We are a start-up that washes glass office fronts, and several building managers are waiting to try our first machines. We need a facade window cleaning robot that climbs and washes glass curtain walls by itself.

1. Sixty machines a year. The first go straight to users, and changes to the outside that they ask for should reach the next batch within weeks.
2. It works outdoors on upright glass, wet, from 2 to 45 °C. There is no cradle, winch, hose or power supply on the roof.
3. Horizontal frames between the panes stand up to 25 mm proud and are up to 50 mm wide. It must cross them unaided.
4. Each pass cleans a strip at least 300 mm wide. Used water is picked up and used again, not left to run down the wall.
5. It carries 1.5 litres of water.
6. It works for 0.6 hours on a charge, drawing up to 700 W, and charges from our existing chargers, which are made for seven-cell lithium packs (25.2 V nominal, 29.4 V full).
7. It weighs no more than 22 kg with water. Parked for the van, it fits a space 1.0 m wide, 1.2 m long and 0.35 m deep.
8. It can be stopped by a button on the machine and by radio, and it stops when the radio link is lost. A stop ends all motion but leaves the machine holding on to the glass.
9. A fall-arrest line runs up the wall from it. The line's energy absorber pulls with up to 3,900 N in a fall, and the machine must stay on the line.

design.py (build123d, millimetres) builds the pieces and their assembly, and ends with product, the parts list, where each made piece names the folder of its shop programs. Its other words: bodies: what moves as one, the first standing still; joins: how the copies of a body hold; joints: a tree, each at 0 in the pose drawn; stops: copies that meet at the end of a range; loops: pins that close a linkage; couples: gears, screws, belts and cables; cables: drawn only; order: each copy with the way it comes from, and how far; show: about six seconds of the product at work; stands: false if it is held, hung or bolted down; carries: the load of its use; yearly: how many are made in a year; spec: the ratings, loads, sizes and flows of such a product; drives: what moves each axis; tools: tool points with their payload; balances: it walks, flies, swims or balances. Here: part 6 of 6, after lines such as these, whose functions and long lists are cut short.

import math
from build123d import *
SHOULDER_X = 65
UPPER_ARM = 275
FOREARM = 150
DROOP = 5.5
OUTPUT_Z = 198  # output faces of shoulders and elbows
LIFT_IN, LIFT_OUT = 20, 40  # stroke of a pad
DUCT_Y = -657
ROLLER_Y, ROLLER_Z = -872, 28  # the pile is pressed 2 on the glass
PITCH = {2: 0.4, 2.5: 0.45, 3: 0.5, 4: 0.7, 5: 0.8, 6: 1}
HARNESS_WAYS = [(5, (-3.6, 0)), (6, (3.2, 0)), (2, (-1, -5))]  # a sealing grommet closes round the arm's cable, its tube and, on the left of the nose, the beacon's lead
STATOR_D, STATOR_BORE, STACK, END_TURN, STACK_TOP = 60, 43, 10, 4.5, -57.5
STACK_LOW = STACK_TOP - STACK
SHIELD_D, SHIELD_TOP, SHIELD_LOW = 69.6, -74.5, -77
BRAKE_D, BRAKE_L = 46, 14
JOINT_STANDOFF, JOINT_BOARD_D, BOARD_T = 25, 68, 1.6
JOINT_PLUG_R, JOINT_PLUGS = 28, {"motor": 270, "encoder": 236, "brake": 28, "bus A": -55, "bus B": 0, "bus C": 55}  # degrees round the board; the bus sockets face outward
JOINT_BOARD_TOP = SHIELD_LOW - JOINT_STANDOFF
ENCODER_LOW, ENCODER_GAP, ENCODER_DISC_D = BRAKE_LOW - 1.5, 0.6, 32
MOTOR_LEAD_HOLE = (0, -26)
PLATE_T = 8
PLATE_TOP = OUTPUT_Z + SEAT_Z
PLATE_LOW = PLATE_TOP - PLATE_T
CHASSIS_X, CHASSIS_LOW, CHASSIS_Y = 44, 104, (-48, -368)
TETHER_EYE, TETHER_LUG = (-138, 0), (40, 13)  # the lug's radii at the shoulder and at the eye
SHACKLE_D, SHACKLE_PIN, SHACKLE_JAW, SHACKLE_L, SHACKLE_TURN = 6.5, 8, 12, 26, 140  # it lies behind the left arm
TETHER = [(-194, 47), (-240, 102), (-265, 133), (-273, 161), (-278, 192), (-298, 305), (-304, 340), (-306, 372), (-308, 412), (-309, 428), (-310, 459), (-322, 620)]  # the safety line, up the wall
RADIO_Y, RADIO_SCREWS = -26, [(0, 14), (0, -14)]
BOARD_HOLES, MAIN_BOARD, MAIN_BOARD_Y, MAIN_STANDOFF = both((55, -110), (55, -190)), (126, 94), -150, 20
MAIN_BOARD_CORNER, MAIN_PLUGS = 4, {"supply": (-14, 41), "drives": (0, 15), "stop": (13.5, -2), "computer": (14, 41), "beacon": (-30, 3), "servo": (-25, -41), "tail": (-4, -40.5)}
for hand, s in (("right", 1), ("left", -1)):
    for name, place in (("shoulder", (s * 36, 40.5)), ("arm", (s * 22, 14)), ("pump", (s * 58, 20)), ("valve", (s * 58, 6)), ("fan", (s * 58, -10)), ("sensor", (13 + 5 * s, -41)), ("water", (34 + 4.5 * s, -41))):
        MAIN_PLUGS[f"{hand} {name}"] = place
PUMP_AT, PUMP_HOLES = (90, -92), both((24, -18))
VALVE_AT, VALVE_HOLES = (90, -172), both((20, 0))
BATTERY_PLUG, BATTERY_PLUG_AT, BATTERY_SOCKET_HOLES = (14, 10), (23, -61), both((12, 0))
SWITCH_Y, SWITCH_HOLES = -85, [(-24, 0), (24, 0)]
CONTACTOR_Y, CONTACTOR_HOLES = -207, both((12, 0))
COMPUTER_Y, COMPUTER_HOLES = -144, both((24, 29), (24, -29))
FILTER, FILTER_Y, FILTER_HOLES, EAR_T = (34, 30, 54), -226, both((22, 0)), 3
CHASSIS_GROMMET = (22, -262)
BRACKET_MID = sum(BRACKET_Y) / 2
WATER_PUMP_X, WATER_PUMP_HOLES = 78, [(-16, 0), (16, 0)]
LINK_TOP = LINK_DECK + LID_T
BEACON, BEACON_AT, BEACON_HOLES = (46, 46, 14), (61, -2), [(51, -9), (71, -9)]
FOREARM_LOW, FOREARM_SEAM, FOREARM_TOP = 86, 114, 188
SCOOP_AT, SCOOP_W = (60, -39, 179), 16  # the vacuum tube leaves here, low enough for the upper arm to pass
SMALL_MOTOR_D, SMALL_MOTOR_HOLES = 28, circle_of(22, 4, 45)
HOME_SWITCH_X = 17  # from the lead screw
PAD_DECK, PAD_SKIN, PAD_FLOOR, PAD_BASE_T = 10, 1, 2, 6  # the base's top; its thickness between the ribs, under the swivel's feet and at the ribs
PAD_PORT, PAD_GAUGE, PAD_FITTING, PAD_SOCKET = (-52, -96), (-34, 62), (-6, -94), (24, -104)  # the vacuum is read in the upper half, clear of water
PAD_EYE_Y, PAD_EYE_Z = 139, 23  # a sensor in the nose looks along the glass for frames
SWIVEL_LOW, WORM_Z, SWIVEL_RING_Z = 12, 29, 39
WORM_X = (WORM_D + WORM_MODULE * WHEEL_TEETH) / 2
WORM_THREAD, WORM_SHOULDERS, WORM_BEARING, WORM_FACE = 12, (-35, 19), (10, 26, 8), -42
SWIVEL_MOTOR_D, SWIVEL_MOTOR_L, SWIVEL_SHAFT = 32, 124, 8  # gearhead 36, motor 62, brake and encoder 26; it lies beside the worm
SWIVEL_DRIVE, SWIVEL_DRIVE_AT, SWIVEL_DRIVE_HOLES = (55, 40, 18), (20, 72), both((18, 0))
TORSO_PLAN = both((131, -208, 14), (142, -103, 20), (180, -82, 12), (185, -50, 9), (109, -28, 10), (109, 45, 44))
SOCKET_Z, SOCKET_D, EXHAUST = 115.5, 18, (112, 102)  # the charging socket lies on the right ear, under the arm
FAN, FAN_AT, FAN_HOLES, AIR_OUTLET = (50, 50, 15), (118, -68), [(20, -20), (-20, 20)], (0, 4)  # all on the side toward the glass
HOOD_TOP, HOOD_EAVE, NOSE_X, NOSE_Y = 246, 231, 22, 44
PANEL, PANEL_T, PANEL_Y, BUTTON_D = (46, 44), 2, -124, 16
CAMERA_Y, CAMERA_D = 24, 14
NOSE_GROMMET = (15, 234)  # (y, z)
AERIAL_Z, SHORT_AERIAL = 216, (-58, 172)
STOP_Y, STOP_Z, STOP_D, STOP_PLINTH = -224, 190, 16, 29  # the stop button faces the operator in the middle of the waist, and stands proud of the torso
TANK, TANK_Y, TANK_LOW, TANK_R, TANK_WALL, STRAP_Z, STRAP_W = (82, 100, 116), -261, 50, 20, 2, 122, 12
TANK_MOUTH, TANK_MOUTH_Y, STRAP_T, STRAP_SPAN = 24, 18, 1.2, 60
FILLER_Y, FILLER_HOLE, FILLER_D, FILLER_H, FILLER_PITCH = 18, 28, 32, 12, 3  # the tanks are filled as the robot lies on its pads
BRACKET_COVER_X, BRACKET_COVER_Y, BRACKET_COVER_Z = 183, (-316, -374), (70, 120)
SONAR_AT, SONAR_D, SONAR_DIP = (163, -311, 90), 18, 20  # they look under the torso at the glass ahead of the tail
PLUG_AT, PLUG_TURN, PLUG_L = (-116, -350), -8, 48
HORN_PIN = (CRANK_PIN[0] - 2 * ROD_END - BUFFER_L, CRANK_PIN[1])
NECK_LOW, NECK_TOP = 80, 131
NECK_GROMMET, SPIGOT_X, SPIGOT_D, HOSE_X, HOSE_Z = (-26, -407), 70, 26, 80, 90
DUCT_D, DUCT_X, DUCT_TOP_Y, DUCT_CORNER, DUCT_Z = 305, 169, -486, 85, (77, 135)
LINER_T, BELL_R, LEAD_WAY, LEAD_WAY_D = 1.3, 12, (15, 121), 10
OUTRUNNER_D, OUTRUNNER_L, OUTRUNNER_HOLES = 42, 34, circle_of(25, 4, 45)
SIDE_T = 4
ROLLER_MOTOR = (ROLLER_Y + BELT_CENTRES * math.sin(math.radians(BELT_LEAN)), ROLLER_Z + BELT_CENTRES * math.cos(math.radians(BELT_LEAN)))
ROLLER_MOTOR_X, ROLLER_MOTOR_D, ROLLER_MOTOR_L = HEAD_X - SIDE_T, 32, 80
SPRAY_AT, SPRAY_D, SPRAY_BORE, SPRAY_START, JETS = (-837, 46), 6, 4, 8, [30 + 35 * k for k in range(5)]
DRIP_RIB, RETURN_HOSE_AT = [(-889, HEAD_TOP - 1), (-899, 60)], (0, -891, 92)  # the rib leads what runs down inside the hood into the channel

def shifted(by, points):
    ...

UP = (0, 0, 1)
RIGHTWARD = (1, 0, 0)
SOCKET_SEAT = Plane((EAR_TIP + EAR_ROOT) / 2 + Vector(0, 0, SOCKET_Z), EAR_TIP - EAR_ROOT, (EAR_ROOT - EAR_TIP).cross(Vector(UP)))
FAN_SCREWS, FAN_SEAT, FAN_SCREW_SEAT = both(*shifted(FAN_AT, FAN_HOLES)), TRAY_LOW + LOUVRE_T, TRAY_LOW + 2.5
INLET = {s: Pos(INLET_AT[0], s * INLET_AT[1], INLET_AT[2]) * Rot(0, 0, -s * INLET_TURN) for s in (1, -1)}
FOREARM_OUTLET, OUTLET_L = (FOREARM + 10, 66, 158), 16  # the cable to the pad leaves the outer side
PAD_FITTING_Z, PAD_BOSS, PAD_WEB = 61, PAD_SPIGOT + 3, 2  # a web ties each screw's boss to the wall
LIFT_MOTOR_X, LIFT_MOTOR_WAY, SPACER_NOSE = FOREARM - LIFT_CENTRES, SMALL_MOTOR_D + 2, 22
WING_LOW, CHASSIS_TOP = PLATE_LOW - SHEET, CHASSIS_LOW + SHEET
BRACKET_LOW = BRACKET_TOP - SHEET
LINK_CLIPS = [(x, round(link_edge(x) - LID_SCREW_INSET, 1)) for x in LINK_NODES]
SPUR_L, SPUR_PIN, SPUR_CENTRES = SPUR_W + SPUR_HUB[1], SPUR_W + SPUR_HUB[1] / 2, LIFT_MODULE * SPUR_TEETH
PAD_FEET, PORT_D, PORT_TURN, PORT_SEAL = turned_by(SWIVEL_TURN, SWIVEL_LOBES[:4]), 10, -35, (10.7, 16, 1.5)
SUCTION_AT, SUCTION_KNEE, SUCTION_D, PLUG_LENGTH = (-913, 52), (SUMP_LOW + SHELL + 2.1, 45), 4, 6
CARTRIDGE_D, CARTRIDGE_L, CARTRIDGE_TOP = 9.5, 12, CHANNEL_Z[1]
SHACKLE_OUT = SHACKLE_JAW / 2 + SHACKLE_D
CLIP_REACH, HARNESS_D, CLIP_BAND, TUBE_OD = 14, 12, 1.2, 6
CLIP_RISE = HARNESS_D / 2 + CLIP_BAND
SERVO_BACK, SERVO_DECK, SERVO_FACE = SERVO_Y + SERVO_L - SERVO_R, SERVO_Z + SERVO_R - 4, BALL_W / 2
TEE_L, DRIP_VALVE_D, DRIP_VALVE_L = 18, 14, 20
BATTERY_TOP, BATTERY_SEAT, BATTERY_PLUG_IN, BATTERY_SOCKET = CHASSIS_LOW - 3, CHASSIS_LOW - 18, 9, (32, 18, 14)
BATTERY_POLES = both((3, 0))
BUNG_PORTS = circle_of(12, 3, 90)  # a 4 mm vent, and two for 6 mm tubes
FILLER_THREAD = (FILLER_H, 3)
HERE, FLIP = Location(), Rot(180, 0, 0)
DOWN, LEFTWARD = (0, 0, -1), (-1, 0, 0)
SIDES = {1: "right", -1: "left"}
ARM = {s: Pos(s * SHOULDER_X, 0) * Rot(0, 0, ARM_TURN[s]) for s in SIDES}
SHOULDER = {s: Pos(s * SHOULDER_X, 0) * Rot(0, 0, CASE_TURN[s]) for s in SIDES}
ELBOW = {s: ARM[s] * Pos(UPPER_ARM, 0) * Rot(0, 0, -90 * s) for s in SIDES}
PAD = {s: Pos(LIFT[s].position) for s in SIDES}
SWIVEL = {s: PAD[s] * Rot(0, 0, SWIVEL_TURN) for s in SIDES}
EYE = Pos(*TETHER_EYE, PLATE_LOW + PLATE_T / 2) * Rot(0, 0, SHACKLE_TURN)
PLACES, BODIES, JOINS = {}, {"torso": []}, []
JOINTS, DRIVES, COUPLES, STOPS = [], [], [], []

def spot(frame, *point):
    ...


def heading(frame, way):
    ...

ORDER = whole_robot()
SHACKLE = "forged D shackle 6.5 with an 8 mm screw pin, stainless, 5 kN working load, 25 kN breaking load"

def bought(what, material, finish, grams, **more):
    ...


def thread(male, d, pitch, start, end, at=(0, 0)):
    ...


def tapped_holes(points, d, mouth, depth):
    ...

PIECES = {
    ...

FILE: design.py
    "Wheel axle": bought("shoulder screw 5 x 8, M4 x 4, stainless", "stainless steel", "stainless steel", 3, threads=[thread(True, 4, PITCH[4], 0, -SIDE_T)]),
    "Spray tee": bought("push-in tee, 6 mm tubes", "acetal", "black plastic", 6),
    "Drip valve": bought("spring check valve, opens at 20 kPa, elbow with a 6 mm stem and push-in port", "acetal", "black plastic", 5),
    "Tube cartridge": bought("barbed push-in cartridge for a 6 mm tube, 9.5 x 12, with its O-ring", "acetal", "black plastic", 1.2),
    "Tube plug": bought("rubber plug 4.5 x 6, for a 4 mm bore", "rubber EPDM", "black rubber", 0.1),
    # supply, controls, vacuum and water
    "Battery": bought("lithium-ion battery pack 7S 25.2 V 450 Wh 60 A, with protection board, thermistor and blind-mate plug", "ABS case", "dark grey plastic", 2150),
    "Battery socket": bought("blind-mate battery socket, 2 x 60 A and 2 signal poles, floating contacts", "PA66", "black plastic", 12, threads=tapped_holes(BATTERY_SOCKET_HOLES, 3, 0, 7)),
    "Main switch": bought("electronic main switch 30 V 80 A with fuses of 35, 30, 15 and 7.5 A", "ABS case", "black plastic", 44, threads=tapped_holes(SWITCH_HOLES, 3, 0, 7)),
    "Stop contactor": bought("sealed two-pole contactor, 2 x 40 A at 30 V, coil 24 V 2 W, open without power", "PBT case", "black plastic", 42, threads=tapped_holes(CONTACTOR_HOLES, 3, 0, 7)),
    "Computer": bought("single-board computer 5 V 10 W in a finned case", "aluminium", "black anodised", 90, threads=tapped_holes(COMPUTER_HOLES, 3, 0, 7)),
    "Radio": bought("radio modem 2.4 GHz 5 V, two aerial ports, with a fail-safe stop contact", "ABS case", "black plastic", 20, threads=tapped_holes(RADIO_SCREWS, 3, 0, 7)),
    "Fan": bought("axial fan 50 x 50 x 15, 24 V 2 W, 27 m3/h, 55 Pa, IP55", "PBT", "black plastic", 25),
    "Valve block": bought("vacuum valve block for wet air: check valve, vent solenoid valve 24 V 2 W shut without power, pressure sensor, 6 mm push-in ports", "aluminium", "black anodised", 60),
    "Water filter": bought("in-line water filter 5 micron, with a pleated cartridge in a screw-off bowl, 1 l/min, 6 mm tubes", "PP", "white plastic", 40),
    "Vacuum pump": bought("diaphragm vacuum pump for air and water, 24 V 12 W, 12 l/min, -75 kPa", "PPS and steel", "dark grey plastic", 170),
    "Water pump": bought("diaphragm water pump 24 V 5 W, 0.6 l/min, self-priming", "PP and steel", "white plastic", 75, threads=tapped_holes(WATER_PUMP_HOLES, 3, 0, 6.5)),
    "Tank bung": bought("rubber bung 24 with three tube ports", "rubber EPDM", "black rubber", 7),
    "Filler neck": bought("spin-weld filler neck for a 28 hole, thread 32 x 3", "HDPE", "light grey plastic", 4, threads=[thread(True, FILLER_D, FILLER_PITCH, *FILLER_THREAD)]),
    "Filler cap": bought("screw cap 32 x 3 with a sealing liner", "PP", "light grey plastic", 3, threads=[thread(False, FILLER_D, FILLER_PITCH, *FILLER_THREAD)]),
    "Tank strap": bought("webbing strap 12 x 450 with a cam buckle, 1 kN", "webbing", "light grey fabric", 8, flexible=True),
    "Power button": bought("latching push button 16 mm, stainless, IP67, 24 V 2 A", "stainless steel", "stainless steel", 12, threads=[thread(True, BUTTON_D, 1, 0, -10)]),
    "Stop button": bought("emergency stop button 16 mm, latching mushroom, two forced-break contacts, IP67, 24 V 2 A", "PA66", "#7a1216 plastic", 14, threads=[thread(True, STOP_D, 1, 0, -10)]),
    "Camera": bought("panel camera M14, IP67, USB, 5 V", "aluminium", "dark grey plastic", 10, threads=[thread(True, CAMERA_D, 1, 0, -10)]),
    "Charging socket": bought("charging socket M18, 4 poles, 15 A, IP67, with cap", "PA66", "black plastic", 14, threads=[thread(True, SOCKET_D, 1, 0, -10)]),
    "Frame sensor": bought("ultrasonic distance sensor M18, 24 V, IP67", "PBT", "black plastic", 18, threads=[thread(True, SONAR_D, 1, 0, -8)]),
    "Tail plug": bought("angled panel connector M16 with its plug, 2 x 30 A and 4 x 5 A, IP67", "PA66", "black plastic", 30, threads=[thread(True, 16, 1, 0, -8)]),
    "Long aerial": bought("whip aerial 2.4 GHz, bulkhead M6", "TPU and brass", "black plastic", 8, threads=[thread(True, 6, 0.75, 0, -5)]),
    "Short aerial": bought("stub aerial 2.4 GHz, bulkhead M6", "TPU and brass", "black plastic", 6, threads=[thread(True, 6, 0.75, 0, -5)]),
    "Beacon": bought("LED warning beacon 24 V 2 W, amber, IP67", "PC", "orange plastic", 30, threads=tapped_holes(BEACON_HOLES, 3, LINK_TOP, 8)),
    "Grommet 5": bought("rubber grommet for an 8 mm hole, 8 x 5, 1.5 mm panel", "rubber EPDM", "black rubber", 0.5, flexible=True),
    "Grommet 6": bought("rubber grommet for an 11 mm hole, 11 x 6, 1.5 mm panel", "rubber EPDM", "black rubber", 0.8, flexible=True),
    "Grommet 8": bought("rubber grommet for an 11 mm hole, 11 x 8, 1.5 mm panel", "rubber EPDM", "black rubber", 0.75, flexible=True),
    "Grommet 12": bought("rubber grommet for a 16 mm hole, 16 x 12, 1.5 mm panel", "rubber EPDM", "black rubber", 1.44, flexible=True),
    "Grommet 19": bought("rubber grommet for a 25 mm hole, 25 x 19, 1.5 mm panel", "rubber EPDM", "black rubber", 3, flexible=True),
    "Two-way grommet": bought("slit sealing grommet for a 16 mm hole, 1.5 mm panel, ways of 5 and 6, IP54", "rubber EPDM", "black rubber", 1.7, flexible=True),
    "Three-way grommet": bought("slit sealing grommet for a 16 mm hole, 1.5 mm panel, ways of 2, 5 and 6, IP54", "rubber EPDM", "black rubber", 1.7, flexible=True),
    "Torso seal": bought("sponge cord 2, closed-cell EPDM foam, 1000 long", "foam", "black rubber", 1.5),
    "Forearm seal": bought("sponge cord 2, closed-cell EPDM foam, 600 long", "foam", "black rubber", 0.9),
    "Lug seal": bought("self-adhesive sealing strip 1.5 x 3, closed-cell EPDM foam, 160 long", "foam", "black rubber", 0.2),
    "Harness clip": bought("P-clip for a 12 mm harness, nylon, M3", "PA6", "black plastic", 0.95),
    "Hole plug": bought("hole plug 10 mm, flat head 13, panel 0.8 to 3.2", "PA66", "black plastic", 0.48),
    "Eye bush": bought("flanged plain bush 8 x 12 x 10, flange 18, bronze", "bronze", "bronze", 6.7),
    "Shackle": bought(SHACKLE, "stainless steel", "stainless steel", 33, threads=[thread(False, SHACKLE_PIN, 1.25, -SHACKLE_JAW / 2, -SHACKLE_OUT)]),
    "Shackle pin": bought(SHACKLE, "stainless steel", "stainless steel", 14, threads=[thread(True, SHACKLE_PIN, 1.25, -SHACKLE_OUT, -SHACKLE_JAW / 2 + 1)]),
    # fasteners: cap screws are 10.9 with zinc flake, the other screws stainless A2; machine screws come with a thread-locking patch
    "Cap screw M2.5x8": {"bought": "ISO4762 M2.5x8", "finish": "zinc steel"},
    "Cap screw M2.5x20": {"bought": "ISO4762 M2.5x20", "finish": "zinc steel"},
    "Cap screw M3x6": {"bought": "ISO4762 M3x6", "finish": "zinc steel"},
    "Cap screw M3x10": {"bought": "ISO4762 M3x10", "finish": "zinc steel"},
    "Cap screw M3x12": {"bought": "ISO4762 M3x12", "finish": "zinc steel"},
    "Cap screw M3x16": {"bought": "ISO4762 M3x16", "finish": "zinc steel"},
    "Cap screw M3x25": {"bought": "ISO4762 M3x25", "finish": "zinc steel"},
    "Cap screw M4x12": {"bought": "ISO4762 M4x12", "finish": "zinc steel"},
    "Cap screw M4x16": {"bought": "ISO4762 M4x16", "finish": "zinc steel"},
    "Cap screw M5x10": {"bought": "ISO4762 M5x10", "finish": "zinc steel"},
    "Cap screw M5x14": {"bought": "ISO4762 M5x14", "finish": "zinc steel"},
    "Cap screw M5x16": {"bought": "ISO4762 M5x16", "finish": "zinc steel"},
    "Cap screw M5x25": {"bought": "ISO4762 M5x25", "finish": "zinc steel"},
    "Cap screw M6x25": {"bought": "ISO4762 M6x25", "finish": "zinc steel"},
    "Cap screw M6x30": {"bought": "ISO4762 M6x30", "finish": "zinc steel"},
    "Button screw M3x6": {"bought": "ISO7380 M3x6", "finish": "stainless steel"},
    "Button screw M3x8": {"bought": "ISO7380 M3x8", "finish": "stainless steel"},
    "Button screw M4x8": {"bought": "ISO7380 M4x8", "finish": "stainless steel"},
    "Button screw M4x10": {"bought": "ISO7380 M4x10", "finish": "stainless steel"},
    "Button screw M5x8": {"bought": "ISO7380 M5x8", "finish": "stainless steel"},
    "Black screw M3x6": {"bought": "ISO7380 M3x6", "finish": "blackened steel"},
    "Black screw M3x8": {"bought": "ISO7380 M3x8", "finish": "blackened steel"},
    "Sealing screw M3x6": bought("button head sealing screw M3 x 6, with an O-ring in its head, stainless", "stainless steel", "stainless steel", 0.5, threads=[thread(True, 3, PITCH[3], 0, -6)]),
    "Tapping screw 2.9x9.5": {"bought": "TAPPING 2.9x9.5", "finish": "stainless steel"},
    "Tapping screw 2.9x13": {"bought": "TAPPING 2.9x13", "finish": "stainless steel"},
    "Spring pin": bought("slotted spring pin ISO 8752 2 x 16, stainless", "stainless spring steel", "stainless steel", 0.25),
    "Set screw M3x8": {"bought": "ISO4026 M3x8", "finish": "stainless steel"},
    "Lock nut M3": {"bought": "ISO10511 M3"},
    "Lock nut M6": {"bought": "ISO7040 M6"},
    "Thin nut M6": {"bought": "ISO4035 M6"},
    "Clinch nut M3": {"bought": "CLINCH M3"},
    "Clinch nut M5": {"bought": "CLINCH M5"},
    "Insert M3": {"bought": "INSERT M3x4"},
    "Insert M4": {"bought": "INSERT M4x6"},
    "Board standoff": bought("male-female hexagon standoff M3 x 20 + 6, aluminium", "aluminium", "aluminium", 1.3, threads=[thread(True, 3, PITCH[3], 0, -6), thread(False, 3, PITCH[3], MAIN_STANDOFF, MAIN_STANDOFF - 8)]),
    "Panel nut M6": bought("panel nut M6 x 0.75", "brass", "nickel", 0.4, threads=[thread(False, 6, 0.75, 0, 2)]),
    "Panel nut M10": bought("panel nut M10 x 1", "brass", "nickel", 1.6, threads=[thread(False, 10, 1, 0, 3)]),
    "Panel nut M14": bought("panel nut M14 x 1", "brass", "nickel", 1.6, threads=[thread(False, 14, 1, 0, 3)]),
    "Panel nut M16": bought("panel nut M16 x 1", "brass", "nickel", 2.7, threads=[thread(False, 16, 1, 0, 3)]),
    "Panel nut M18": bought("panel nut M18 x 1", "brass", "nickel", 3, threads=[thread(False, 18, 1, 0, 3)]),
}
for name, entry in PIECES.items():
    if "bought" not in entry:
        entry["folder"] = name.lower().replace(" ", "_")

def cable(d, *points, finish="black rubber"):
    """points: (body, frame, place) or (body, frame, place, direction)."""
    return {"d": d, "finish": finish, "through": [[body, spot(frame, *place), *(heading(frame, Vector(way).normalized()) for way in rest)] for body, frame, place, *rest in points]}


def run(body, frame, *places, start=None, end=None, s=1):
    """Points of a cable on one body; s = -1 mirrors them to the left."""
    ways = [start, *[None] * (len(places) - 2), end] if len(places) > 1 else [start or end]
    return [(body, frame, (s * x, y, z), *([(s * way[0], *way[1:])] if way else [])) for (x, y, z), way in zip(places, ways)]


def inside(*places, **ends):
    return run("torso", HERE, *places, **ends)


def in_tail(*places, **ends):
    return run("tail", HERE, *places, **ends)


def on_limb(body, frame, s, *places, start=None, end=None):
    """The same on an arm, whose left is mirrored in y."""
    flip = lambda p: p and (p[0], s * p[1], p[2])
    return run(body, frame, *map(flip, places), start=flip(start), end=flip(end))


def joint_leads(body, frame):
    frame *= Pos(0, 0, OUTPUT_Z)
    toward = lambda name: frame * Rot(0, 0, JOINT_PLUGS[name])
    return [cable(3, *run(body, frame, (*MOTOR_LEAD_HOLE, STACK_LOW - END_TURN), (0, -JOINT_PLUG_R, JOINT_BOARD_TOP + 2), start=DOWN, end=DOWN)),
            *(cable(1.6, *run(body, toward(name), (BRAKE_D / 2, 0, z), (JOINT_PLUG_R, 0, JOINT_BOARD_TOP + 2), start=RIGHTWARD, end=DOWN)) for name, z in (("brake", SHIELD_LOW - 6), ("encoder", ENCODER_LOW + 0.8)))]


def from_bus(body, frame, name, s=1):
    """Out of a bus socket at the rim of a joint's board; on the left arm (s = -1), out of its mirror image."""
    return run(body, frame * Rot(0, 0, s * JOINT_PLUGS[name]), (JOINT_BOARD_D / 2 - 3, 0, ELBOW_PLUG_Z), start=RIGHTWARD)


def main_plug(name):
    return MAIN_PLUGS[name][0], MAIN_PLUGS[name][1] + MAIN_BOARD_Y, PLUG_Z


NORTH, SOUTH = (0, 1, 0), (0, -1, 0)
PLUG_Z, WATER, AIR = PLATE_LOW + MAIN_STANDOFF + BOARD_T + 3, "clear plastic", "black plastic"
TETHER_PARTS = [(18, "black rubber"), (7, "white fabric"), (20, "white fabric"), (38, "#cfd98c fabric"), (20, "white fabric"), (6, "grey fabric"), (20, "black plastic"), (8, "grey fabric"), (16, "black plastic"), (2.5, "grey fabric")]
CLIP_Z, ELBOW_PLUG_Z = LINK_TOP + CLIP_RISE, OUTPUT_Z + JOINT_BOARD_TOP + 4
BESIDE = 2.9  # from the middle of a harness to its cable, and to its tube
PAD_LOOP = [(168, 88, 146), (190, 92, 116), (228, 84, 94), (268, 62, 88), (286, 30, 100), (272, 14, 124), (244, 14, 118)]  # slack for the pad's whole lift and swivel; it lies over the black pad
SOCKET_LOOP = [(26, -107, 30), (42, -112, 16), (57, -107, 26), (50, -97, 43), (44, -78, 49), (50, -52, 42), (58, -20, 30), (52, 18, 26), (36, 36, 20)]  # behind the motor, and over it to the drive
ELBOW_LOOP = [(215, -25, 227), (228, -54, 239)], [(70, -22, 254), (60, 10, 244)]  # on the arm, then on the forearm; it stands over the arm's face at every angle


def through_nose(s, way):
    return inside(*((x, *shifted(NOSE_GROMMET, [HARNESS_WAYS[way][1]])[0]) for x in (NOSE_X - 5, NOSE_X + 3)), start=RIGHTWARD, end=RIGHTWARD, s=s)


def along_arm(s, way):
    """The cable (0) or the tube (1): through the clips, over a slack loop at the elbow and down into the forearm's face."""
    arm, forearm, aside = f"{SIDES[s]} arm", f"{SIDES[s]} forearm", (2 * way - 1) * BESIDE
    return [*on_limb(arm, ARM[s], s, *((x, CLIP_REACH - y + aside, CLIP_Z) for x, y in LINK_CLIPS), start=RIGHTWARD, end=RIGHTWARD),
            *on_limb(arm, ARM[s], s, *shifted((aside, aside), ELBOW_LOOP[0])), *on_limb(forearm, ELBOW[s], s, *((x, y - aside, z - aside) for x, y, z in ELBOW_LOOP[1])),
            *run(forearm, ELBOW[s] * INLET[s], *((*HARNESS_WAYS[way][1], z) for z in (26, -6)), start=DOWN, end=DOWN)]


def through_chassis(x, y):
    return inside(*((CHASSIS_GROMMET[0] + x, CHASSIS_GROMMET[1] + y, z) for z in (CHASSIS_TOP + 3, CHASSIS_LOW - 3)), start=DOWN, end=DOWN)


def at_tank(s, port, *inside_it):
    """Through a port of the bung, and on to places in the tank, measured from the middle of its underside."""
    frame, (x, y) = Pos(s * (CHASSIS_X + TANK[0] / 2), TANK_Y, TANK_LOW), BUNG_PORTS[port]
    return run("torso", frame, (x, y + TANK_MOUTH_Y, -6), (x, y + TANK_MOUTH_Y, 9), start=UP, end=UP) + [point for place in inside_it for point in run("torso", frame, place)]


def backward(points):
    return [(*point[:3], *(tuple(-v for v in way) for way in point[3:])) for point in points[::-1]]


def into_drive(s, along, edge=-1):
    """Into a plug on the lower (-1) or upper edge of a swivel's drive."""
    return run(f"{SIDES[s]} pad", PAD[s] * Pos(*SWIVEL_DRIVE_AT), (along, edge * SWIVEL_DRIVE[1] / 2, PAD_DECK + SWIVEL_DRIVE[2] / 2), end=(0, -edge, 0))

def side_cables(s):
    arm, forearm, pad = (f"{SIDES[s]} {part}" for part in ("arm", "forearm", "pad"))
    (outlet_x, outlet_y, outlet_z), (scoop_x, *scoop_at) = FOREARM_OUTLET, SCOOP_AT
    return [
        *joint_leads("torso", SHOULDER[s]),
        *joint_leads(forearm, ELBOW[s]),
        cable(5, *inside(main_plug("right shoulder"), (30, -86, 158), (10, -70, 142), (3.5, -59, 125), (3.5, -45, 114), (4, -28, 106), (7, -10, 102), start=NORTH, s=s), *backward(from_bus("torso", SHOULDER[s], "bus B"))),
        cable(5, *inside(main_plug("right arm"), (16, -118, 205), (8, -70, 222), (4, -16, 226), start=UP, s=s), *through_nose(s, 0), *inside((48, 8, 238), (78, 6, 244), s=s),
              *on_limb(arm, ARM[s], s, (48, 2, 242), (75, -14, 239), (94, -20, 229)), *along_arm(s, 0),
              *on_limb(forearm, ELBOW[s], s, (60, 10, 160), (64, -22, 152), (56, -48, 142), (44, -54, 114)), *backward(from_bus(forearm, ELBOW[s], "bus A", s))),
        cable(TUBE_OD, *inside((*VALVE_AT, WING_LOW), (*VALVE_AT, WING_LOW + 22), (82, -168, 178), (60, -156, 188), (36, -130, 204), (14, -70, 232), (3.5, -24, 236), (4, 2, 236), start=UP, s=s), *through_nose(s, 1),
              *inside((50, 29, 237), (82, 38, 240), s=s), *on_limb(arm, ARM[s], s, (52, 18, 238), (78, -6, 237), (93, -14, 228)), *along_arm(s, 1),
              *on_limb(forearm, ELBOW[s], s, (54, 2, 164), (52, -24, 156), (40, -42, 156), (34, -44, 170)), *on_limb(forearm, ELBOW[s], s, (scoop_x - 4, *scoop_at), (scoop_x + 4, *scoop_at), start=RIGHTWARD, end=RIGHTWARD),
              *on_limb(forearm, ELBOW[s], s, (scoop_x + 36, scoop_at[0] + 3, FOREARM_TOP + 3.5), (130, -18, FOREARM_TOP + 4), (172, 8, FOREARM_TOP + 4), (228, 18, 182), (262, 10, 132)),
              *run(pad, PAD[s], (*PAD_FITTING, PAD_FITTING_Z + 10), end=DOWN), finish=AIR),
        cable(3, *from_bus(forearm, ELBOW[s], "bus B", s), *on_limb(forearm, ELBOW[s], s, (58, 2, 116), (70, 0, 150), (LIFT_MOTOR_X - SMALL_MOTOR_D / 2, 0, 170), end=RIGHTWARD)),
        cable(2, *on_limb(forearm, ELBOW[s], s, (LIFT_MOTOR_X + SMALL_MOTOR_D / 2, 0, 170), (140, 10, 168), (154, 16, 160), (FOREARM + HOME_SWITCH_X - 4, 4, PLATE_TOP + 4), start=RIGHTWARD)),
        cable(5, *from_bus(forearm, ELBOW[s], "bus C", s), *on_limb(forearm, ELBOW[s], s, (38, 41, 103), (66, 42, 120), (88, 40, 140), (108, 31, 156), (140, 20, 164), (outlet_x + 2, 26, outlet_z)),
              *on_limb(forearm, ELBOW[s], s, (outlet_x, outlet_y - OUTLET_L, outlet_z), (outlet_x, outlet_y + 2, outlet_z), start=NORTH, end=NORTH),
              *on_limb(forearm, ELBOW[s], s, *PAD_LOOP), *run(pad, PAD[s], (*PAD_SOCKET, PAD_FITTING_Z + 14), end=DOWN)),
        # The shell's leads and tube are long enough to be plugged in while it is held 60 above the base.
        cable(4, *run(pad, PAD[s], (*PAD_SOCKET, PAD_FITTING_Z - 11), *SOCKET_LOOP, start=DOWN), *into_drive(s, 10)),
        cable(4, *run(pad, SWIVEL[s], (WORM_X + SPUR_CENTRES - SWIVEL_MOTOR_D / 2, WORM_FACE + SWIVEL_MOTOR_L - 10, WORM_Z), start=LEFTWARD), *run(pad, PAD[s], (70, -20, 20), (62, 20, 18)), *into_drive(s, 20)),
        cable(2, *run(pad, SWIVEL[s], (-8, -10, 12.5), (-14, -24, 14), (-14, -44, 14), start=SOUTH), *run(pad, PAD[s], (-40, 38, 15), (-16, 49, 17), (-4, 46, 19)), *into_drive(s, -20)),
        cable(2, *run(pad, PAD[s], (*PAD_GAUGE, PAD_DECK + 11), (-30, 76, 34), (-12, 100, 26), start=UP), *into_drive(s, -18, 1)),
        cable(2, *run(pad, PAD[s], (0, PAD_EYE_Y - 6.5, PAD_EYE_Z), (-16, 118, 22), (-36, 112, 24), (-30, 98, 36), (4, 108, 36), (22, 108, 22), start=SOUTH), *into_drive(s, 4, 1)),
        cable(3, *inside(main_plug("right pump"), (84, -131, 156), (96, -130, 136), (96, -124, 126), start=RIGHTWARD, s=s)),
        cable(3, *inside(main_plug("right valve"), (74, -142, 156), (80, -142, 136), (80, -150, 126), start=RIGHTWARD, s=s)),
        cable(3, *inside(main_plug("right fan"), (84, -152, 160), (116, -112, 148), (130, -76, 144), (134, -72, 130), (FAN_AT[0] + 6, FAN_AT[1] - 24, FAN_SEAT + FAN[2]), start=RIGHTWARD, end=DOWN, s=s)),
        cable(TUBE_OD, *inside((PUMP_AT[0] - 8, -131, 120.5), (PUMP_AT[0] - 8, -150, 120.5), start=SOUTH, end=SOUTH, s=s), finish=AIR),
        cable(TUBE_OD, *inside((PUMP_AT[0] + 8, -131, 120.5), (104, -145, 116), (114, -164, 106), (EXHAUST[0], -196, EXHAUST[1]), (EXHAUST[0], TORSO_PLAN[0][1], EXHAUST[1]), start=SOUTH, end=SOUTH, s=s), finish=AIR),
        cable(TUBE_OD, *run(pad, PAD[s], (*PAD_FITTING, PAD_FITTING_Z - 14), (2, -98, 28), (4, -114, 16), (-16, -118, 17), start=DOWN),
              *run(pad, PAD[s] * Pos(*PAD_PORT) * Rot(0, 0, PORT_TURN), (16, 0, 19.5), end=LEFTWARD), finish=AIR),
        cable(3, *inside(main_plug(f"{SIDES[s]} water"), (30 + 2 * s, -236, 148), start=SOUTH), *through_chassis(6, 2.5 * s), *inside((22 + 2 * s, -300, 76)), *inside((32, -322, 78), (42, -328, 84), (54, -327, 95), (66, -327, 96), (92, -327, 96), (104, -327, 96), (116, -336, 92), (WATER_PUMP_X + 27, BRACKET_MID, 87), s=s)),
        cable(3, *inside(main_plug(f"{SIDES[s]} sensor"), (20 + 2 * s, -242, 148), start=SOUTH), *through_chassis(2 * s, -6), *inside((14 + 2 * s, -304, 74)), *inside((36, -324, 77), (52, -327, 90), (112, -328, 88), (148, -346, 79), (SONAR_AT[0], -340, 90), (SONAR_AT[0], SONAR_AT[1] - 8, SONAR_AT[2] + 3), end=NORTH, s=s)),
    ]


# Electrics. The battery (25.2 V, 60 A, with its own protection) plugs into its socket and feeds the solid-state main switch, which the
#   button on the hood works. The switch has a fuse for each way: 35 A tail, 30 A drives, 7.5 A vacuum and controls, 15 A from the charging socket.
# Stop loop, 25.2 V 0.1 A, all in series: stop button, the radio's stop contact (open on the remote's stop or a lost link), the stop contactor's coil
#   and a switch of the controller. Any of them opens both poles, tail and drives, with no software; the brakes shut and the vacuum stays.
# Tail rail, 25.2 V 30 A, behind the contactor: 2.5 mm2 cores to the tail plug and the speed controller (40 A); three of 2 mm2 to the propeller's motor (28 A).
# Drive rail, 25.2 V 28 A with all drives at their rating, behind the contactor. On the main board each way has its own fuse, and goes with the CAN pair:
#   each shoulder 3.3 A (fuse 7), each arm 9.3 A (fuse 15, 1.5 mm2, two contacts a pole), tail servo 1.5 A (fuse 4). Low-side switches feed the
#   roller, 1.5 A (fuse 4), and both water pumps and the beacon, which share a fuse of 2 with the two frame sensors.
# Hold rail, 25.2 V 2 A, ahead of the contactor: each side's vacuum pump (0.5 A) and vent valve (0.1 A) on a fuse of 2 and low-side switches; a third
#   fuse for the stop loop, both fans (two cores and 0.08 A each, always on) and the converters to 5 V 2 A and 3.3 V (computer, radio, camera, controller, inertial sensor, the valve blocks' sensors).
# Each joint board drives its motor (4 A rated, 8 A peak) and its brake (0.2 A, shut without power), and reads both encoders. The elbow boards (4.1 A)
#   pass rail and CAN on to the lift motor (1.5 A), whose driver reads the home switch, and through the pad's socket to the swivel drive, which runs its motor (3.7 A, 9 A peak) and brake
#   and reads the swivel sensor, the pad sensor and the vacuum sensor. A pad counts as gripping only by that sensor in the pad itself.
# Beside each arm's cable runs that pad's vacuum tube: strainer and port in the pad's base, union in its shell, forearm, arm, nose, valve block, pump.
#   Water that is drawn in passes the pump and leaves with its exhaust at the tray's lower end.
CABLES = [
    *side_cables(1), *side_cables(-1),
    *(cable(4, *inside((x, y, CHASSIS_TOP + BATTERY_PLUG_IN), (x, y, 126), (x - 5, -74, 142), (x - 10, -89, 128), start=UP, end=DOWN), finish=f"{colour} rubber")
      for (x, y), colour in zip(shifted(BATTERY_PLUG_AT, BATTERY_POLES), ("red", "black"))),
    cable(3, *inside((-14, -78, 128), (-14, -85, 153), main_plug("supply"), start=UP, end=SOUTH)),
    cable(7, *inside((-29, -90, 116), (-35, -106, 115), (-35, -124, 115), (-35, -180, 116), (-19, CONTACTOR_Y + 4, 118))),
    cable(7, *inside((0, CONTACTOR_Y, 130), (0, CONTACTOR_Y + 2, 152), (0, -196, 174), (0, -170, 190), (0, -146, 186), main_plug("drives"), start=UP, end=DOWN)),
    cable(2, *inside(main_plug("stop"), (18, -166, 176), (16, -196, 170), (8, -214, 160), (3, STOP_Y, STOP_Z - 18), start=UP, end=UP)),
    cable(2, *inside((-3, STOP_Y, STOP_Z - 18), (-8, -212, 148), (-20, -180, 142), (-22, -110, 142), (-16, -70, 150), (-10, -46, 152), start=DOWN, end=NORTH)),
    cable(2, *inside((10, -46, 152), (12, -70, 148), (20, -110, 142), (20, -180, 140), (12, CONTACTOR_Y + 5, 130), start=SOUTH, end=DOWN)),
    cable(2, *inside((12, CONTACTOR_Y - 4, 130), (14, -206, 156), (14, -190, 172), (13, -164, 174), main_plug("stop"), start=UP, end=DOWN)),
    cable(3, *inside(main_plug("computer"), (18, -90, 150), (20, -106, 128), start=NORTH, end=DOWN)),
    cable(3, *inside((-4, -106, 128), (-4, -92, 147), (-4, -46, 152), start=UP, end=NORTH)),
    cable(2, *inside((4, -6, 153), (6, 8, 172), (6, 8, 200), (0, NOSE_Y - 5, AERIAL_Z), start=NORTH, end=NORTH)),
    cable(2, *inside((-8, -6, 153), (-14, 24, 164), (-36, 37, 172), (SHORT_AERIAL[0] + 3, 40.5, SHORT_AERIAL[1]), start=NORTH)),
    cable(3, *inside((0, CAMERA_Y, HOOD_TOP - 12), (-4, 12, 198), (0, -8, 176), (4, -60, 164), (4, -94, 148), (4, -106, 128), start=DOWN, end=DOWN)),
    cable(3, *inside((0, PANEL_Y - 4, HOOD_TOP - 19), (-2, -118, 192), (-4, -92, 172), (-6, -80, 128), start=DOWN, end=DOWN)),
    cable(4, *run("torso", SOCKET_SEAT.location, (0, 0, -16), start=DOWN), *inside((132, -68, 124), (120, -68, 139), (98, -70, 152), (50, -74, 154), (26, -88, 128), end=DOWN)),
    cable(4, *inside(main_plug("servo"), (-26, -216, 152), (-28, SERVO_BACK, 132), start=SOUTH, end=SOUTH)),
    cable(2, *inside(main_plug("beacon"), (-24, -120, 204), (-12, -70, 215), (-8, -14, 222), start=UP), *through_nose(-1, 2), *inside((48, 14, 233), (80, 12, 238), s=-1),
          *on_limb("left arm", ARM[-1], -1, (34, 13, 238), (BEACON_AT[0] - 18, 12, LINK_TOP + BEACON[2]), end=DOWN)),
    cable(7, *inside((29, -90, 116), (35, -106, 115), (35, -124, 115), (35, -180, 116), (19, CONTACTOR_Y + 4, 118))),
    cable(7, *inside((12, CONTACTOR_Y - 10, 122), (19, -242, 129), start=SOUTH), *through_chassis(0, 4.5),
          *inside((10, -290, 76), (-30, -322, 79), (-60, -324, 80), (-100, -325, 79), (-116, -340, 79), (PLUG_AT[0], PLUG_AT[1] - 2, BRACKET_LOW - 4), (PLUG_AT[0], PLUG_AT[1] - 2, BRACKET_COVER_Z[1] - 8), end=UP)),
    cable(4, *inside(main_plug("tail"), (12, -240, 144), start=SOUTH), *through_chassis(-5, -1),
          *inside((4, -292, 82), (-30, -319, 74), (-60, -321, 74), (-104, -322, 74), (-120, -335, 80), (PLUG_AT[0], PLUG_AT[1] + 3.6, BRACKET_LOW - 4), (PLUG_AT[0], PLUG_AT[1] + 3.6, BRACKET_COVER_Z[1] - 8), end=UP)),
    cable(10, *run("torso", Pos(*PLUG_AT) * Rot(0, 0, PLUG_TURN), (PLUG_L, 0, BRACKET_COVER_Z[1] + 13.5), start=RIGHTWARD), *inside((-40, -364, 146)),
          *in_tail((-30, -388, 160)), *in_tail((*NECK_GROMMET, NECK_TOP), start=DOWN), *in_tail((-26, -424, 108), (-26, -446, NECK_LOW + 12))),
    cable(7.5, *in_tail((LEAD_WAY[0], -440, NECK_LOW + 12), (LEAD_WAY[0], -460, 118), start=UP), *in_tail((LEAD_WAY[0], DUCT_TOP_Y, LEAD_WAY[1]), (LEAD_WAY[0], DUCT_Y + DUCT_D / 2 - 10, LEAD_WAY[1]), start=SOUTH, end=SOUTH),
          *in_tail((0, -560, 128), (0, DUCT_Y + OUTRUNNER_D / 2 - 1, 128), start=SOUTH, end=SOUTH)),
    cable(4, *in_tail((-21, -446, NECK_LOW + 12), (-12, -442, 106), (20, -448, 108), (64, -474, 110), (72, -500, 110), (112, -536, 114), (150, -590, 116), (161, DUCT_Y, 116), (150, -726, 112), (112, -784, 102), (84, -812, 96),
                      (80, -834, 92), (ROLLER_MOTOR_X - ROLLER_MOTOR_L, *ROLLER_MOTOR), end=RIGHTWARD)),
    # Water: right tank, feed pump, drip valve (the tanks stand only 6 kPa over it), spray bar; suction channel, strainer, sump, return pump, fine filter, left tank.
    # All tubes but the vent's, which is 4 thick, are 6 x 4. The left tank is vented at the corner that is highest both on the wall and lying down; the right one is shut,
    # and so draws from the bottom of the left through the link hose. Each outlet is a dip tube.
    cable(TUBE_OD, *backward(at_tank(1, 2, (6, -10, 34), (6, -44, 36))), *inside((76, -262, 28), (36, -280, 38), (14, -312, 68), (22, -334, 84), (44, -338, 88), end=RIGHTWARD), finish=WATER),
    cable(TUBE_OD, *backward(at_tank(-1, 2, (6, -10, 34), (6, -44, 36))), *inside((-56, -244, 28), (56, -244, 28)), *at_tank(1, 1), finish=WATER),
    cable(4, *at_tank(-1, 0, (0, 30, 60), (0, 42, 107)), finish=WATER),
    cable(TUBE_OD, *inside((44, -354, 88), (24, -356, 78), (28, -372, 58), start=LEFTWARD), *in_tail((64, -404, 58), (80, -436, 79), (75, -462, 98), (71, -498, 100), (112, -536, 100), (150, -590, 100), (161, DUCT_Y, 100),
          (150, -726, 98), (112, -784, 92), (84, -812, 88), (72, -835, 86), (46, -838, 77), (DRIP_VALVE_L, SPRAY_AT[0], SPRAY_AT[1] + TEE_L + DRIP_VALVE_D / 2 + 2.5), end=LEFTWARD), finish=WATER),
    cable(TUBE_OD, *inside((-44, -354, 88), (-20, -356, 76), (-26, -374, 52), start=RIGHTWARD), *in_tail((-64, -404, 56), (-80, -436, 79), (-75, -462, 99), (-71, -498, 105), (-112, -536, 104), (-150, -590, 102), (-161, DUCT_Y, 100),
          (-150, -726, 98), (-112, -780, 94), (-84, -808, 90), (-80, -832, 90), (-56, -854, 92), (-16, -864, 92)), *in_tail(RETURN_HOSE_AT, end=SOUTH), *in_tail((0, SUCTION_AT[0], CARTRIDGE_TOP), end=DOWN), finish=WATER),
    cable(TUBE_OD, *inside((-44, -338, 88), (-20, -332, 78), (-10, -300, 76), (-6, FILTER_Y - 15, 88), start=RIGHTWARD, end=NORTH), finish=WATER),
    cable(TUBE_OD, *inside((0, FILTER_Y, CHASSIS_LOW - FILTER[2]), (-22, -228, 28), (-66, -234, 26), start=DOWN), *at_tank(-1, 1), finish=WATER),
    # The safety line: sling round the shackle's bow, ferrule, energy absorber in its webbing, swivel and line.
    cable(4, *inside((*TETHER[0], PLATE_TOP)), *run("torso", EYE, *((SHACKLE_L + x, y, 0) for x, y in ((22, 8), (9, 6.5), (3.9, 0), (9, -6.5), (22, -8)))), *inside((*TETHER[0], PLATE_TOP - 4))),
    cable(4, *inside(*((*point, PLATE_TOP) for point in TETHER[:2]))),
    *(cable(d, *inside((*a, PLATE_TOP), (*b, PLATE_TOP)), finish=finish) for (d, finish), a, b in zip(TETHER_PARTS, TETHER[1:], TETHER[2:])),
]


def arm_pose(side, rise, inward=0):
    """That pad upright, and moved up the wall and toward the body from where it stands."""
    across_by, up_by = PAD[1].position.X - SHOULDER_X - inward, PAD[1].position.Y + rise
    reach = math.hypot(across_by, up_by)
    included = math.acos((UPPER_ARM**2 + FOREARM**2 - reach**2) / (2 * UPPER_ARM * FOREARM))
    shoulder = math.degrees(math.atan2(up_by, across_by) + math.asin(FOREARM * math.sin(included) / reach)) + DROOP
    elbow = math.degrees(included) - 90
    return {f"{side} {joint}": round(value, 1) for joint, value in (("shoulder", shoulder), ("elbow", elbow), ("swivel", -shoulder - elbow))}


def stance(right, left, lean=0):
    """Each pad's rise; the body leans toward the right pad."""
    return {**arm_pose("right", right, lean), **arm_pose("left", left, -lean)}


# The body moves toward one pad, whose arm then stands on its brakes, while the other lets go, steps up and grips again.
# Both arms then draw the head up the glass, and the tail lifts it over a frame.
STEP_UP, PULL_UP, LEAN = 130, -110, 60
MOVES = [(stance(0, 0, -LEAN), 0.4), ({"right lift": -LIFT_IN}, 0.3), (stance(STEP_UP, 0, -LEAN), 0.7), ({"right lift": 0}, 0.3),
         (stance(STEP_UP, 0, LEAN), 0.6), ({"left lift": -LIFT_IN}, 0.3), (stance(STEP_UP, STEP_UP, LEAN), 0.7), ({"left lift": 0}, 0.3),
         (stance(0, 0), 0.7), (stance(PULL_UP, PULL_UP), 0.7), ({"right lift": 30, "left lift": 30, "tail": 18}, 0.9), ({**stance(0, 0), "right lift": 0, "left lift": 0, "tail": 0}, 0.9)]
SHOW, elapsed = [], 0
for move, seconds in MOVES:
    elapsed += seconds
    SHOW.append({"move": {**move, "propeller": round(900 * elapsed), "roller": round(-360 * elapsed)}, "seconds": seconds})

product = {
    "name": "Facade window cleaning robot",
    "yearly": 60,
    "pieces": PIECES,
    "bodies": BODIES,
    "joins": JOINS,
    "joints": JOINTS,
    "stops": STOPS,
    "loops": [{"between": ["link", "tail"], "at": spot(HERE, 0, *HORN_PIN), "axis": heading(HERE, LEFTWARD)}],
    "couples": COUPLES,
    "drives": DRIVES,
    "tools": [{"on": "Head hood-1", "at": spot(HERE, 0, ROLLER_Y, 0), "payload_kg": 0.3}],  # the water in the roller's pile
    "carries": [{"on": ["Tank-1", "Tank-2"], "newtons": 15}],
    "cables": CABLES,
    "order": ORDER,
    "show": SHOW,
    "balances": True,  # it hangs on the glass by its pads
    "stands": False,
    "spec": {
        "grams": 15000,
        "volts": 25.2, "watts": 700, "run_hours": 0.6, "use": "outdoor, wet", "celsius": [2, 45],
        # All of the weight on one pad; and a fall into the safety line's energy absorber.
        "loads": [{"joint": "right swivel", "newton_metres": 63}, {"joint": "right elbow", "newton_metres": 66},
                  {"on": "Eye bush-1", "newtons": 3900, "way": heading(HERE, NORTH), "at": spot(HERE, *TETHER_EYE, PLATE_LOW + PLATE_T / 2)}],
        "flows": [{"of": "water", "bar": 1, "in": spot(HERE, 0, SPRAY_AT[0], SPRAY_AT[1] + TEE_L - 2), "out": spot(HERE, JETS[-1], *SPRAY_AT), "bore": SPRAY_BORE - 1}],
    },
}
